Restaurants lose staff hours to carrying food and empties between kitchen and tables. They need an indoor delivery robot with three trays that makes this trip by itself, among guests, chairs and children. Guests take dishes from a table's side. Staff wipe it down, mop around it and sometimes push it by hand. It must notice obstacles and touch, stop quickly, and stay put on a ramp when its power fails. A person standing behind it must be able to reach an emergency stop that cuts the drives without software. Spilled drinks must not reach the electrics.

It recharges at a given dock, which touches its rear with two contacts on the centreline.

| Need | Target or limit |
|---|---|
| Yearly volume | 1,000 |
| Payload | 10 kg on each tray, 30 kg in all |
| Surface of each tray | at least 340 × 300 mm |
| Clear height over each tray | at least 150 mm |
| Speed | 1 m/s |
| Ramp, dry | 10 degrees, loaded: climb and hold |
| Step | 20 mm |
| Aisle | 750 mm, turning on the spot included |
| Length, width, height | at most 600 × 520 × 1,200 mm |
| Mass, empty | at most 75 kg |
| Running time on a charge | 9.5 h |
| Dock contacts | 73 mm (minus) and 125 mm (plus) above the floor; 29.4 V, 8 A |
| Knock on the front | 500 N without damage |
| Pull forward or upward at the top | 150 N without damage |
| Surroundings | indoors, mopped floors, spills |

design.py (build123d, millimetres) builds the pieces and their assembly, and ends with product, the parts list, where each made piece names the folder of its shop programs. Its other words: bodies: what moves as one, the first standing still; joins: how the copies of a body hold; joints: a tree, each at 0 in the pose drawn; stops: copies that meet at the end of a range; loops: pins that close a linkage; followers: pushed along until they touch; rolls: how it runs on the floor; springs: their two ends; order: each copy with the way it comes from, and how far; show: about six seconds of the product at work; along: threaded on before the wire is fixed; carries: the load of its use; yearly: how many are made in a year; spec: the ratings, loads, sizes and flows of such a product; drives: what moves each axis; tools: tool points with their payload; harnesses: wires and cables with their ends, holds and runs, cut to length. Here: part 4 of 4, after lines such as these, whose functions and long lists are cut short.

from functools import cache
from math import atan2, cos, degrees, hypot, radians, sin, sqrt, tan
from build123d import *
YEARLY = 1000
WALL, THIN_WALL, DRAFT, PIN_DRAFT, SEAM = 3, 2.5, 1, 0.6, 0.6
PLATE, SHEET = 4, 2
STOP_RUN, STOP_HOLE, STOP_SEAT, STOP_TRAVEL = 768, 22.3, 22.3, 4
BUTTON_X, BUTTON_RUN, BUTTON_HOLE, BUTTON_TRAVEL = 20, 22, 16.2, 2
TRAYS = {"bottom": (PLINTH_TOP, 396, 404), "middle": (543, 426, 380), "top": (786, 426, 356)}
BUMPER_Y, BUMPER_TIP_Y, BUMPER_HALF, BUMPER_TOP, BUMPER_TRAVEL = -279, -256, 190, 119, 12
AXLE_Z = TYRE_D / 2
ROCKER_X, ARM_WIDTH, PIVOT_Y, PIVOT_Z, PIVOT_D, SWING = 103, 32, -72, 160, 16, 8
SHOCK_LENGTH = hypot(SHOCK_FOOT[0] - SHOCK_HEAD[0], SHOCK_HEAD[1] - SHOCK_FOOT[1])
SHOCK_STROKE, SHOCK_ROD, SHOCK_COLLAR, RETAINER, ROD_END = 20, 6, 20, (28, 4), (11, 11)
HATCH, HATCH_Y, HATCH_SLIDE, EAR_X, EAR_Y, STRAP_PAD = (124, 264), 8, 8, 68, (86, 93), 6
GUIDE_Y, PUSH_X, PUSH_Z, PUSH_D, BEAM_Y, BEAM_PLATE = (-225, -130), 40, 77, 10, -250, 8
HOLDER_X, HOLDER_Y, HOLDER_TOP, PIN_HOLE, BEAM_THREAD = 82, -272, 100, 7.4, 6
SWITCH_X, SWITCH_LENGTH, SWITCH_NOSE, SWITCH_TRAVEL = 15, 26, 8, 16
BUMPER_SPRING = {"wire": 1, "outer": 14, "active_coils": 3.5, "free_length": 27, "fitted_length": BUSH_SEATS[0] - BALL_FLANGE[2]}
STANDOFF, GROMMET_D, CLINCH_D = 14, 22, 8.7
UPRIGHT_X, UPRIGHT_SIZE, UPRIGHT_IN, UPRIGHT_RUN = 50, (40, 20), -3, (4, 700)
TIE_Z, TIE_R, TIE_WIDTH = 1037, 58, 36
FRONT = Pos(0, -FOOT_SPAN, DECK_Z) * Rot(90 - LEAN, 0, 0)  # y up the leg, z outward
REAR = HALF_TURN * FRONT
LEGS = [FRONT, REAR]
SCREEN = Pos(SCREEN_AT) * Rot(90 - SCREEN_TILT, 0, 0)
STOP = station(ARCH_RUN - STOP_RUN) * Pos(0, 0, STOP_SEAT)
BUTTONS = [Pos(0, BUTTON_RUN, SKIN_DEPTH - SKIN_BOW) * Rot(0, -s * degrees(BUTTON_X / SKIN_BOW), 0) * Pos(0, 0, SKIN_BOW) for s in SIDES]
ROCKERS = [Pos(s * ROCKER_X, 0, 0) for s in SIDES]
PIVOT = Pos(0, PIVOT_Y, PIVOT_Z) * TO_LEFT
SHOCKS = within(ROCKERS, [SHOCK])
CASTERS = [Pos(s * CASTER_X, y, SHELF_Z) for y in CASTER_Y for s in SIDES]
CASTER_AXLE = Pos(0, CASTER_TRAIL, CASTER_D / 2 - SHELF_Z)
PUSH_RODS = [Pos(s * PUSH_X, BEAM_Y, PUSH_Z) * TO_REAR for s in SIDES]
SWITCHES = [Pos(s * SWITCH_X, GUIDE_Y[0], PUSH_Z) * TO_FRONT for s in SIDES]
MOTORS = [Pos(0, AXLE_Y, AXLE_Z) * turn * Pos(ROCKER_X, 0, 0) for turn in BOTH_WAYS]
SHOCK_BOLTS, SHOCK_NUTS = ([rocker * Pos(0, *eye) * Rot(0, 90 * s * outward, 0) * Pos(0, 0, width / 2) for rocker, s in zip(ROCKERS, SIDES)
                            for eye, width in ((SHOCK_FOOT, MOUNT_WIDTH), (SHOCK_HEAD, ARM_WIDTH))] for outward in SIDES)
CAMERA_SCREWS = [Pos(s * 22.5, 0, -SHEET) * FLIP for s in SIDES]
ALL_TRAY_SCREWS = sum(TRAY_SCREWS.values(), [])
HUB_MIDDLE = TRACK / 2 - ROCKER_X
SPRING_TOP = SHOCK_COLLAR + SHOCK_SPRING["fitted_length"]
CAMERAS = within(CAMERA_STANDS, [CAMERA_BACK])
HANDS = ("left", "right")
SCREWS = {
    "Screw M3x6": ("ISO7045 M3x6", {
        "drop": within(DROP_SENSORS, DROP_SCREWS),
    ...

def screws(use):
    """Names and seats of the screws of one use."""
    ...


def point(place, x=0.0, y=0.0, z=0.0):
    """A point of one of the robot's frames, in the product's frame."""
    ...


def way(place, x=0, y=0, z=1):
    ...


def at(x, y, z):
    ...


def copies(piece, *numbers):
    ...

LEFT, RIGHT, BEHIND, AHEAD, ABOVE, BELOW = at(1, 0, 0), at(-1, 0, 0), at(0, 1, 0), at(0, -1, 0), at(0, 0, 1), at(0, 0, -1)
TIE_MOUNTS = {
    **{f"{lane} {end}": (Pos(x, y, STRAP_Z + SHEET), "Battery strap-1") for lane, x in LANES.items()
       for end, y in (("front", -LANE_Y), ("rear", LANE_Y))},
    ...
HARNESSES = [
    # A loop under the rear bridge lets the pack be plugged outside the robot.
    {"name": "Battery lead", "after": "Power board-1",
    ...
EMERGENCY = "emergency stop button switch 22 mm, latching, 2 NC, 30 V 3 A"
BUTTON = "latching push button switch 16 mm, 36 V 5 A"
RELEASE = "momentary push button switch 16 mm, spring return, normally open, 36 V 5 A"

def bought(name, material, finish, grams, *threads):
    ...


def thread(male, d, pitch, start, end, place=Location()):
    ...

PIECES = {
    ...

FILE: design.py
    "Depth camera": bought("USB depth camera 0.4 to 2 m, field 100 x 75 degrees, 5 V 2 W", "aluminium", "dark grey paint", 55,
                           *(thread(False, 3, 0.5, -SHEET, -8, seat) for seat in CAMERA_SCREWS)),
    "Drop sensor": bought("infrared drop sensor 5 V 0.15 W", "ABS", "black plastic", 5),
    "Magnetic sensor": bought("magnetic strip sensor 5 V 0.1 W", "ABS", "black plastic", 14),
    "Sonar": bought("ultrasonic range sensor 22 mm, 5 V 0.1 W", "ABS", "#3a3a3c plastic", 14),
    "Left LED strip": bought("side-bend LED strip, cyan, 12 V 1 W, lead at the left", "PET", "white plastic", 3),
    "Right LED strip": bought("side-bend LED strip, cyan, 12 V 1 W, lead at the right", "PET", "white plastic", 3),
    "Screen": bought("8 inch touch screen 1280 x 800 with processor, 4G and Wi-Fi, 5 V 8 W", "glass", "#08080a plastic", 330),
    "Speaker": bought("boxed speaker 8 ohm 2 W with adhesive gasket", "ABS", "black plastic", 22),
    "Aerial": bought("self-adhesive flexible aerial, 4G and Wi-Fi", "PET", "black plastic", 1),
    "Stop button": bought(EMERGENCY, "PA6", "#c4c6ca plastic", 30, thread(True, 22, 1, 0, -12)),
    "Stop knob": bought(EMERGENCY, "PA6", "#d0201a plastic", 10),
    "Stop nut": bought("panel nut M22 x 1", "brass", "nickel", 4, thread(False, 22, 1, 0, 3)),
    "Push button": bought(BUTTON, "stainless steel", "stainless steel", 11, thread(True, 16, 1, 0, -12)),
    "Button cap": bought(BUTTON, "stainless steel", "stainless steel", 3),
    "Release button": bought(RELEASE, "stainless steel", "stainless steel", 11, thread(True, 16, 1, 0, -12)),
    "Release cap": bought(RELEASE, "stainless steel", "stainless steel", 3),
    "Button nut": bought("panel nut M16 x 1", "brass", "nickel", 2.5, thread(False, 16, 1, 0, 2.5)),
    "Circlip": {"bought": "DIN6799 8"},
    "Clinch nut": {"bought": "CLINCH M6"},
    "Standoff": {"bought": f"STANDOFF M3x{STANDOFF}"},
    **{piece: {"bought": size} for piece, (size, _) in SCREWS.items()},
    "Panel screw": bought("flange head screw for plastics 3.5 x 13", "steel", "zinc steel", 1.4, thread(True, 3.5, -1.3, 0, -13)),
}
for piece, finish in (("Screw M4x6", "blackened steel"), ("Screw M4x8", "blackened steel"), ("Screw M4x10", "blackened steel"),
                      ("Screw M4x16", "stainless steel")):
    PIECES[piece]["finish"] = finish


# ---------------------------------------------------------------- mechanism

TWO, FOUR = (1, 2), (1, 2, 3, 4)
SLEEVES = {end: copies("Tray sleeve", *range(k * len(ALL_TRAY_SCREWS) + 1, (k + 1) * len(ALL_TRAY_SCREWS) + 1))
           for k, end in enumerate(("Front", "Rear"))}
LEVELS = [level.capitalize() for level in TRAYS]
CORNERS = ("front left", "front right", "rear left", "rear right")

BODIES = {"chassis": ["Floor plate-1"],
          "bumper": ["Bumper-1", "Bumper beam-1", "Bumper holder-1", *copies("Bumper rod", *TWO), *copies("Circlip", *TWO),
                     *copies("Inner buffer", *TWO), *copies("Outer buffer", *TWO), *copies("Inner end stop", *TWO),
                     *copies("Outer end stop", *TWO), *screws("holder"), *screws("beam"), *screws("push rod")]}
JOINTS = [{"name": "bumper", "type": "slide", "on": "chassis", "moves": "bumper", "at": at(0, GUIDE_Y[0], PUSH_Z), "axis": BEHIND,
           "range": [0, BUMPER_TRAVEL]}]
STOPS = [{"joint": "bumper", "at": 0, "between": ["Circlip-1", "Ball bushing-2"]},
         {"joint": "bumper", "at": BUMPER_TRAVEL, "between": ["Inner end stop-1", "Bumper guide-1"]}]
SPRINGS = [{"copy": f"Bumper spring-{n}", "from": ["chassis", point(rod, z=BUMPER_SPRING["fitted_length"])], "to": ["bumper", point(rod)]}
           for n, rod in enumerate(PUSH_RODS, 1)]
DRIVES, FOLLOWERS, LOOPS = [], [], []
for n, (hand, place, motor, switch) in enumerate(zip(HANDS, ROCKERS, MOTORS, SWITCHES), 1):
    rocker, wheel, plunger = f"{hand} suspension", f"{hand} wheel", f"{hand} bumper switch"
    BODIES[rocker] = [*(f"{piece}-{n}" for piece in ("Rocker arm", "Caster seat", "Caster plate", "Axle clamp", "Motor stator")),
                      *copies("Pivot bush", 2 * n - 1, 2 * n), *copies("Screw M6x25", 2 * n - 1, 2 * n),
                      *copies("Screw M6x10", *range(4 * n - 3, 4 * n + 1)), *screws(f"{hand} seat")]
    BODIES[wheel], BODIES[plunger] = [f"Motor wheel-{n}"], [f"Switch plunger-{n}"]
    # The floor under its two wheels sets a rocker's angle.
    JOINTS += [{"name": rocker, "type": "hinge", "on": "chassis", "moves": rocker, "at": point(place * PIVOT), "axis": LEFT,
                "range": [-SWING, SWING], "holds_by": "load"},
               {"name": wheel, "type": "hinge", "on": rocker, "moves": wheel, "at": point(motor, HUB_MIDDLE), "axis": LEFT},
               {"name": plunger, "type": "slide", "on": "chassis", "moves": plunger, "at": point(switch), "axis": BEHIND,
                "range": [0, SWITCH_TRAVEL]}]
    # Both stops are rubber and give a little beyond the range
    STOPS += [{"joint": rocker, "at": -SWING, "between": [f"Caster seat-{n}", f"Stop pad-{n}"]},
              {"joint": rocker, "at": SWING, "between": [f"Rocker arm-{n}", f"Stop pad-{n + 2}"]}]
    DRIVES += [{"joint": wheel, "by": [f"Motor stator-{n}", f"Motor wheel-{n}"], "rated": 8, "peak": 21,
                "speed": round(degrees(1000 / AXLE_Z)), "brake": True}]
    FOLLOWERS += [{"joint": plunger, "between": [f"Switch plunger-{n}", "Bumper beam-1"], "toward": -1}]
for n, (hand, shock) in enumerate(zip(HANDS, SHOCKS), 1):
    damper, rod = f"{hand} damper", f"{hand} damper rod"
    BODIES[damper], BODIES[rod] = [f"Damper-{n}"], [f"Damper rod-{n}", f"Spring retainer-{n}"]
    BODIES[f"{hand} suspension"] += [f"Screw M6x40-{2 * n}", f"Lock nut-{2 * n}"]
    JOINTS += [{"name": damper, "type": "hinge", "on": "chassis", "moves": damper, "at": point(shock), "axis": LEFT},
               {"name": rod, "type": "slide", "on": damper, "moves": rod, "at": point(shock, z=SHOCK_LENGTH / 2), "axis": way(shock)}]
    LOOPS += [{"between": [rod, f"{hand} suspension"], "at": point(shock, z=SHOCK_LENGTH), "axis": LEFT}]
    SPRINGS += [{"copy": f"Shock spring-{n}", "from": [damper, point(shock, z=SHOCK_COLLAR)], "to": [rod, point(shock, z=SPRING_TOP)]}]
for n, (corner, caster) in enumerate(zip(CORNERS, CASTERS), 1):
    swivel, wheel = f"{corner} swivel", f"{corner} caster"
    BODIES[swivel], BODIES[wheel] = [f"Caster fork-{n}"], [f"Caster wheel-{n}"]
    carrier = f"{HANDS[n - 1]} suspension" if n in TWO else "chassis"
    JOINTS += [{"name": swivel, "type": "hinge", "on": carrier, "moves": swivel, "at": point(caster, z=-13), "axis": ABOVE},
               {"name": wheel, "type": "hinge", "on": swivel, "moves": wheel, "at": point(caster * CASTER_AXLE), "axis": LEFT}]
for name, copy, place, travel in (("power button", "Button cap-1", REAR * BUTTONS[0], BUTTON_TRAVEL),
                                  ("brake release", "Release cap-1", REAR * BUTTONS[1], BUTTON_TRAVEL),
                                  ("emergency stop", "Stop knob-1", STOP, STOP_TRAVEL)):
    BODIES[name] = [copy]
    JOINTS += [{"name": name, "type": "slide", "on": "chassis", "moves": name, "at": point(place), "axis": way(place, z=-1),
                "range": [0, travel]}]

# "glue" is solvent cement on side panels and light guides, silicone round duct and sonar, and acrylic tape elsewhere
JOINS = [
    *[[f"Pivot bush-{k}", f"Rocker arm-{(k + 1) // 2}", "press"] for k in FOUR],
    *[[f"Stop pad-{k}", f"{host}-1", "glue"]
      for k, host in enumerate(("Front bridge", "Front bridge", "Left chassis wall", "Right chassis wall"), 1)],
    # Standoffs and nuts are self-clinching: the plate flows into a groove under their knurled heads
    *[[f"Standoff-{k}", "Front bridge-1" if k in FOUR else "Rear bridge-1", "press"] for k in range(1, 13)],
    *[[f"Clinch nut-{k}", "Rear bridge-1", "press"] for k in range(1, 9)],
    *[[f"Cable bushing-{k}", f"{host}-1", "snap"] for k, host in enumerate(("Front bridge", "Top plate", "Rear bridge"), 1)],
    *[[sleeve, f"{end} liner-1", "press"] for end, sleeves in SLEEVES.items() for sleeve in sleeves],
    ["Cable duct-1", "Top plate-1", "glue"],
    ["Battery pad-1", "Battery cradle-1", "glue"], ["Strap pad-1", "Battery strap-1", "glue"],
    *[[copy, "Fascia-1", "glue"] for copy in ("Sonar-1", "Left light guide-1", "Right light guide-1", *copies("Camera window", *TWO))],
    *[[f"{hand} LED strip-1", f"{hand} light guide-1", "glue"] for hand in ("Left", "Right")],
    *[[f"Side panel-{n}", f"Side skirt-{n}", "glue"] for n in TWO],
    ["Screen-1", "Screen pod-1", "glue"], ["Screen bezel-1", "Screen pod-1", "glue"],
    *[[copy, "Head cover-1", "glue"] for copy in ("Speaker-1", *copies("Aerial", *TWO))],
    *[[f"{level} tray-1", f"{level} carrier-1", "glue"] for level in LEVELS],
    *[[f"{level} mat-1", f"{level} tray-1", "rests"] for level in LEVELS],
    *[[f"Tie mount-{n}", host, "glue"] for n, (_, host) in enumerate(TIE_MOUNTS.values(), 1)],
]


# ---------------------------------------------------------------- order of assembly

def put(names, source=ABOVE, travel=250):
    return {"put": [names] if isinstance(names, str) else names, "from": source, "travel": travel}


def along_seats(seats, travel):
    """One step for each direction in which these copies go in."""
    ways = {}
    for name, seat in seats.items():
        ways.setdefault(tuple(way(seat)), []).append(name)
    return [put(names, list(source), travel) for source, names in ways.items()]


def drive(*uses):
    return [step for use in uses for step in along_seats(screws(use), 30)]


def mounts(*hosts):
    return along_seats({f"Tie mount-{n}": place for n, (place, host) in enumerate(TIE_MOUNTS.values(), 1) if host in hosts}, 15)


def group(name, first, *steps):
    return {"group": name, "steps": [{"put": [first]}, *steps]}


def wall_unit(n, hand):
    wall = f"{hand.capitalize()} chassis wall-1"
    return [group(f"{hand} wall", wall, put(f"Stop pad-{n + 2}", BELOW, 100), *mounts(wall)), put(f"@{hand} wall")]


def rocker_unit(n, hand):
    return [group(f"{hand} arm", f"Rocker arm-{n}", put(f"Pivot bush-{2 * n - 1}", LEFT), put(f"Pivot bush-{2 * n}", RIGHT),
                  put(f"Caster seat-{n}"), *drive(f"{hand} seat")),
            group(f"{hand} rocker", f"Rocker clevis-{n}", put(f"@{hand} arm", BELOW), put(f"Pivot pin-{n}", LEFT),
                  put(f"Pivot washer-{2 * n - 1}", LEFT), put(f"Pivot washer-{2 * n}", RIGHT), *drive(f"{hand} pivot"),
                  *mounts(f"Rocker clevis-{n}"))]


def shock_unit(n, hand):
    shock = SHOCKS[n - 1]
    return [{"group": f"{hand} shock", "steps": [{"put": [f"Damper-{n}", f"Damper rod-{n}"]}, put(f"Shock spring-{n}", way(shock), 120),
                                                 {"put": [f"Spring retainer-{n}"], "path": [way(shock, z=-2.5), way(shock, 0, 40, 0)]}]},
            {"put": [f"@{hand} shock"], "path": [at(0, 0, 40), at(0, -25, 0), at(0, 0, 150)]}]


def motor_unit(n, hand):
    return [put([f"Motor stator-{n}", f"Motor wheel-{n}"], BELOW), put(f"Axle clamp-{n}", BELOW)]


def camera_unit(n, hand):
    return [put(f"Depth camera-{n}", way(CAMERAS[n - 1])), *drive(f"{hand} camera")]


def skirt_unit(n, hand):
    outward = (LEFT, RIGHT)[n - 1]
    return [group(f"{hand} skirt", f"Side skirt-{n}", put(f"Side panel-{n}", outward)), put(f"@{hand} skirt", outward)]


def tray_unit(level):
    lower = [] if level == "Bottom" else [at(0, 0, -20)]  # in where the legs stand wider, then up
    return [{"put": [f"{level} carrier-1"], "path": [*lower, at(500, 0, 0)]}, *drive(level.lower(), f"{level.lower()} edge"),
            put(f"{level} tray-1", LEFT, 450), {"put": [f"{level} mat-1"], "path": [at(0, 0, 40), at(500, 0, 0)]}]


def both(unit):
    return [step for n, hand in enumerate(HANDS, 1) for step in unit(n, hand)]


ORDER = [
    {"put": ["Floor plate-1"]},
    *both(wall_unit), *drive("wall"),
    group("bumper slide", "Bumper beam-1", put(copies("Bumper rod", *TWO), BEHIND), *drive("push rod"),
          *(put(copies(piece, *TWO), BEHIND)
            for piece in ("Inner end stop", "Outer end stop", "Inner buffer", "Outer buffer", "Bumper spring"))),
    group("bumper guide", "Bumper guide-1", *(put([f"Bumper switch-{n}", f"Switch plunger-{n}"], BEHIND, 60) for n in TWO),
          put(copies("Switch nut", *TWO), AHEAD), put(copies("Ball bushing", 1, 3), AHEAD), put(copies("Ball bushing", 2, 4), BEHIND),
          *drive("bushing")),
    put(copies("Drop sensor", *TWO)), *drive("drop"),
    put("Sensor plate-1"), *drive("sensor plate"), put("Magnetic sensor-1"), *drive("magnet"),
    {"put": ["@bumper guide"], "path": [at(0, 0, 16), at(0, -200, 0)]}, *drive("guide"),
    put(copies("Skirt rail", *TWO)), *drive("rail"),
    *both(rocker_unit),
    group("front bridge", "Front bridge-1", put([*copies("Standoff", *FOUR), *copies("Stop pad", *TWO)], BELOW), put("Cable bushing-1"),
          *(put(f"@{hand} rocker", BEHIND) for hand in HANDS), *drive("clevis"), *mounts("Front bridge-1")),
    group("rear bridge", "Rear bridge-1", put(copies("Standoff", *range(5, 13)), BELOW), put(copies("Clinch nut", *range(1, 9))),
          put("Cable bushing-3"), put(copies("Shock mount", *TWO), AHEAD), *drive("shock mount"), *mounts("Rear bridge-1")),
    {"put": ["@front bridge"], "path": [at(0, -30, 0), at(0, 0, 250)]}, put("@rear bridge"), *drive("front bridge", "rear bridge"),
    *both(shock_unit), *along_seats(screws("shock"), 50), *along_seats(dict(zip(copies("Lock nut", *FOUR), SHOCK_NUTS)), 15),
    put("@bumper slide", AHEAD), {"put": copies("Circlip", *TWO), "path": [at(0, 0, 12), at(0, 40, 0), at(0, 0, 200)]},
    *(put([f"Caster plate-{n}", f"Caster fork-{n}", f"Caster wheel-{n}"], BELOW) for n in FOUR), *drive("front caster", "rear caster"),
    *both(motor_unit), *drive("clamp"),
    put(copies("Camera bracket", *TWO)), *drive("stand"), *both(camera_unit),
    group("strap", "Battery strap-1", put("Strap pad-1", BELOW), *mounts("Battery strap-1")), put("@strap"), *drive("strap"),
    put(["Servo driver-1", "Computer-1", "Power board-1", "Control board-1"]), *drive("case", "board"),
    group("roof", "Top plate-1", put(copies("Slit post", *FOUR)), put(["Lidar-1", "Cable bushing-2", "Cable duct-1"]),
          *drive("post", "lidar"), *mounts("Top plate-1")),
    put("@roof"), *drive("roof"),
    *both(skirt_unit), *drive("skirt"),
    put("Base lid-1"), *drive("lid"),
    group("fascia", "Fascia-1", *(put(f"Camera window-{n}", AHEAD) for n in TWO), put("Sonar-1", AHEAD),
          put(["Left light guide-1", "Right light guide-1"], BEHIND), put(["Left LED strip-1", "Right LED strip-1"], BEHIND)),
    {"put": ["@fascia"], "path": [at(0, -5, 0), at(0, 0, 16.5), at(0, -200, 0)]}, *drive("fascia"),
    group("bumper shell", "Bumper-1", put("Bumper holder-1", BEHIND), *drive("holder")), put("@bumper shell", AHEAD), *drive("beam"),
    group("back", "Rear panel-1", put(["Push button-1", "Button cap-1"], way(REAR * BUTTONS[0])),
          put(["Release button-1", "Release cap-1"], way(REAR * BUTTONS[1])),
          *(put(f"Button nut-{n}", way(REAR * button, z=-1)) for n, button in enumerate(BUTTONS, 1))),
    group("pod", "Screen pod-1", put("Screen-1", way(SCREEN)), put("Screen bezel-1", way(SCREEN))),
    group("head", "Head cover-1", put("@pod", way(SCREEN)), *drive("pod"), put("Speaker-1", BEHIND, 60),
          put(["Head board-1", *copies("Aerial", *TWO)], BELOW, 300), *drive("head board"),
          put(["Stop button-1", "Stop knob-1"], way(STOP)), put("Stop nut-1", way(STOP, z=-1), 80)),
    group("arch", "Upper deck-1", put(copies("Deck beam", *TWO)), *drive("deck beam"),
          *(put([f"Left upright-{n}", f"Right upright-{n}"], way(leg)) for n, leg in enumerate(LEGS, 1)), *drive("foot"),
          put("Crown tie-1", LEFT), put("Crown tie-2", RIGHT), *drive("tie"), *mounts("Upper deck-1", *copies("Left upright", *TWO)),
          put("Front panel-1", way(FRONT)), *drive("front panel"), put("@back", way(REAR)), *drive("rear panel"),
          put("@head", ABOVE, 300), *drive("head")),
    put("@arch"), *drive("deck"),
    group("battery", "Battery hatch-1", put("Battery cradle-1"), *drive("cradle"), put("Battery pad-1"), put("Battery-1")),
    {"put": ["@battery"], "path": [at(0, -HATCH_SLIDE, 0), at(0, 0, -250)]}, *drive("hatch"),
    group("rear cover", "Rear cover-1", put(copies("Charging bar", *TWO), BEHIND), put(copies("Contact sleeve", *TWO), AHEAD),
          put(copies("Contact washer", *range(1, 7)), AHEAD), *drive("contact", "terminal")),
    put("@rear cover", BEHIND), *drive("cover"),
    {"put": ["Crown liner-1"], "path": [at(0, 0, -100), at(400, 0, 0)]}, *drive("crown"),
    *(group(f"{end} lining", f"{end} liner-1", put(SLEEVES[end], way(leg), 30)) for end, leg in zip(SLEEVES, LEGS)),
    *({"put": [f"@{end} lining"], "path": [way(leg, 0, 0.4, -13), way(leg, 0, 21, 0), way(leg, 0, 3, -64), at(0, 0, 25), at(450, 0, 0)]}
      for end, leg in zip(SLEEVES, LEGS)),
    {"put": ["Deck cover-1"], "path": [at(0, 0, 46), at(500, 0, 0)]}, *drive("plinth"),
    *(step for level in LEVELS for step in tray_unit(level)),
]


# ---------------------------------------------------------------- show

def swivels(angle):
    return {f"{corner} swivel": angle for corner in CORNERS}


product = {
    "name": "Meal delivery robot",
    "yearly": YEARLY,
    "pieces": PIECES,
    "bodies": BODIES,
    "joins": JOINS,
    "joints": JOINTS,
    "stops": STOPS,
    "loops": LOOPS,
    "springs": SPRINGS,
    "followers": FOLLOWERS,
    "drives": DRIVES,
    "rolls": {"along": AHEAD, "wheels": [*([f"{hand} wheel", f"Motor wheel-{n}"] for n, hand in enumerate(HANDS, 1)),
                                         *([f"{corner} caster", f"Caster wheel-{n}"] for n, corner in enumerate(CORNERS, 1))]},
    "tools": [{"on": f"{level.capitalize()} tray-1", "at": [0, 0, z + SHEET + WALL], "payload_kg": 10}
              for level, (z, _, _) in TRAYS.items()],
    "carries": [{"on": [f"{level} tray-1"], "newtons": 100} for level in LEVELS],
    "harnesses": HARNESSES,
    "order": ORDER,
    "show": [{"move": {"power button": BUTTON_TRAVEL}, "seconds": 0.2},
             {"light": True, "seconds": 0.3},
             {"move": {"roll": 900}, "seconds": 2.2},
             {"move": {"bumper": BUMPER_TRAVEL}, "seconds": 0.4},
             {"move": {"roll": 800, "bumper": 0, **swivels(180)}, "seconds": 0.8},
             {"move": {"roll": 0}, "seconds": 1.8},
             {"move": {"emergency stop": STOP_TRAVEL}, "seconds": 0.2},
             {"move": {"brake release": BUTTON_TRAVEL}, "seconds": 0.2},
             {"move": {"brake release": 0}, "seconds": 0.2}],
    "spec": {"size": [544, 464, 1083], "grams": 64000, "volts": 25.2, "run_hours": 9.5,
             "loads": [{"on": "Bumper-1", "newtons": 500, "way": BEHIND, "at": at(170, BUMPER_Y + 18.5, 100)},
                       {"on": "Bumper-1", "newtons": 500, "way": BEHIND, "at": at(HOLDER_X, BUMPER_Y + 4, PUSH_Z)},
                       {"on": "Crown tie-1", "newtons": 150, "way": AHEAD, "at": at(UPRIGHT_X, 80, TIE_Z)},
                       {"on": "Crown tie-2", "newtons": 150, "way": ABOVE, "at": at(-UPRIGHT_X, 80, TIE_Z)}]},
}
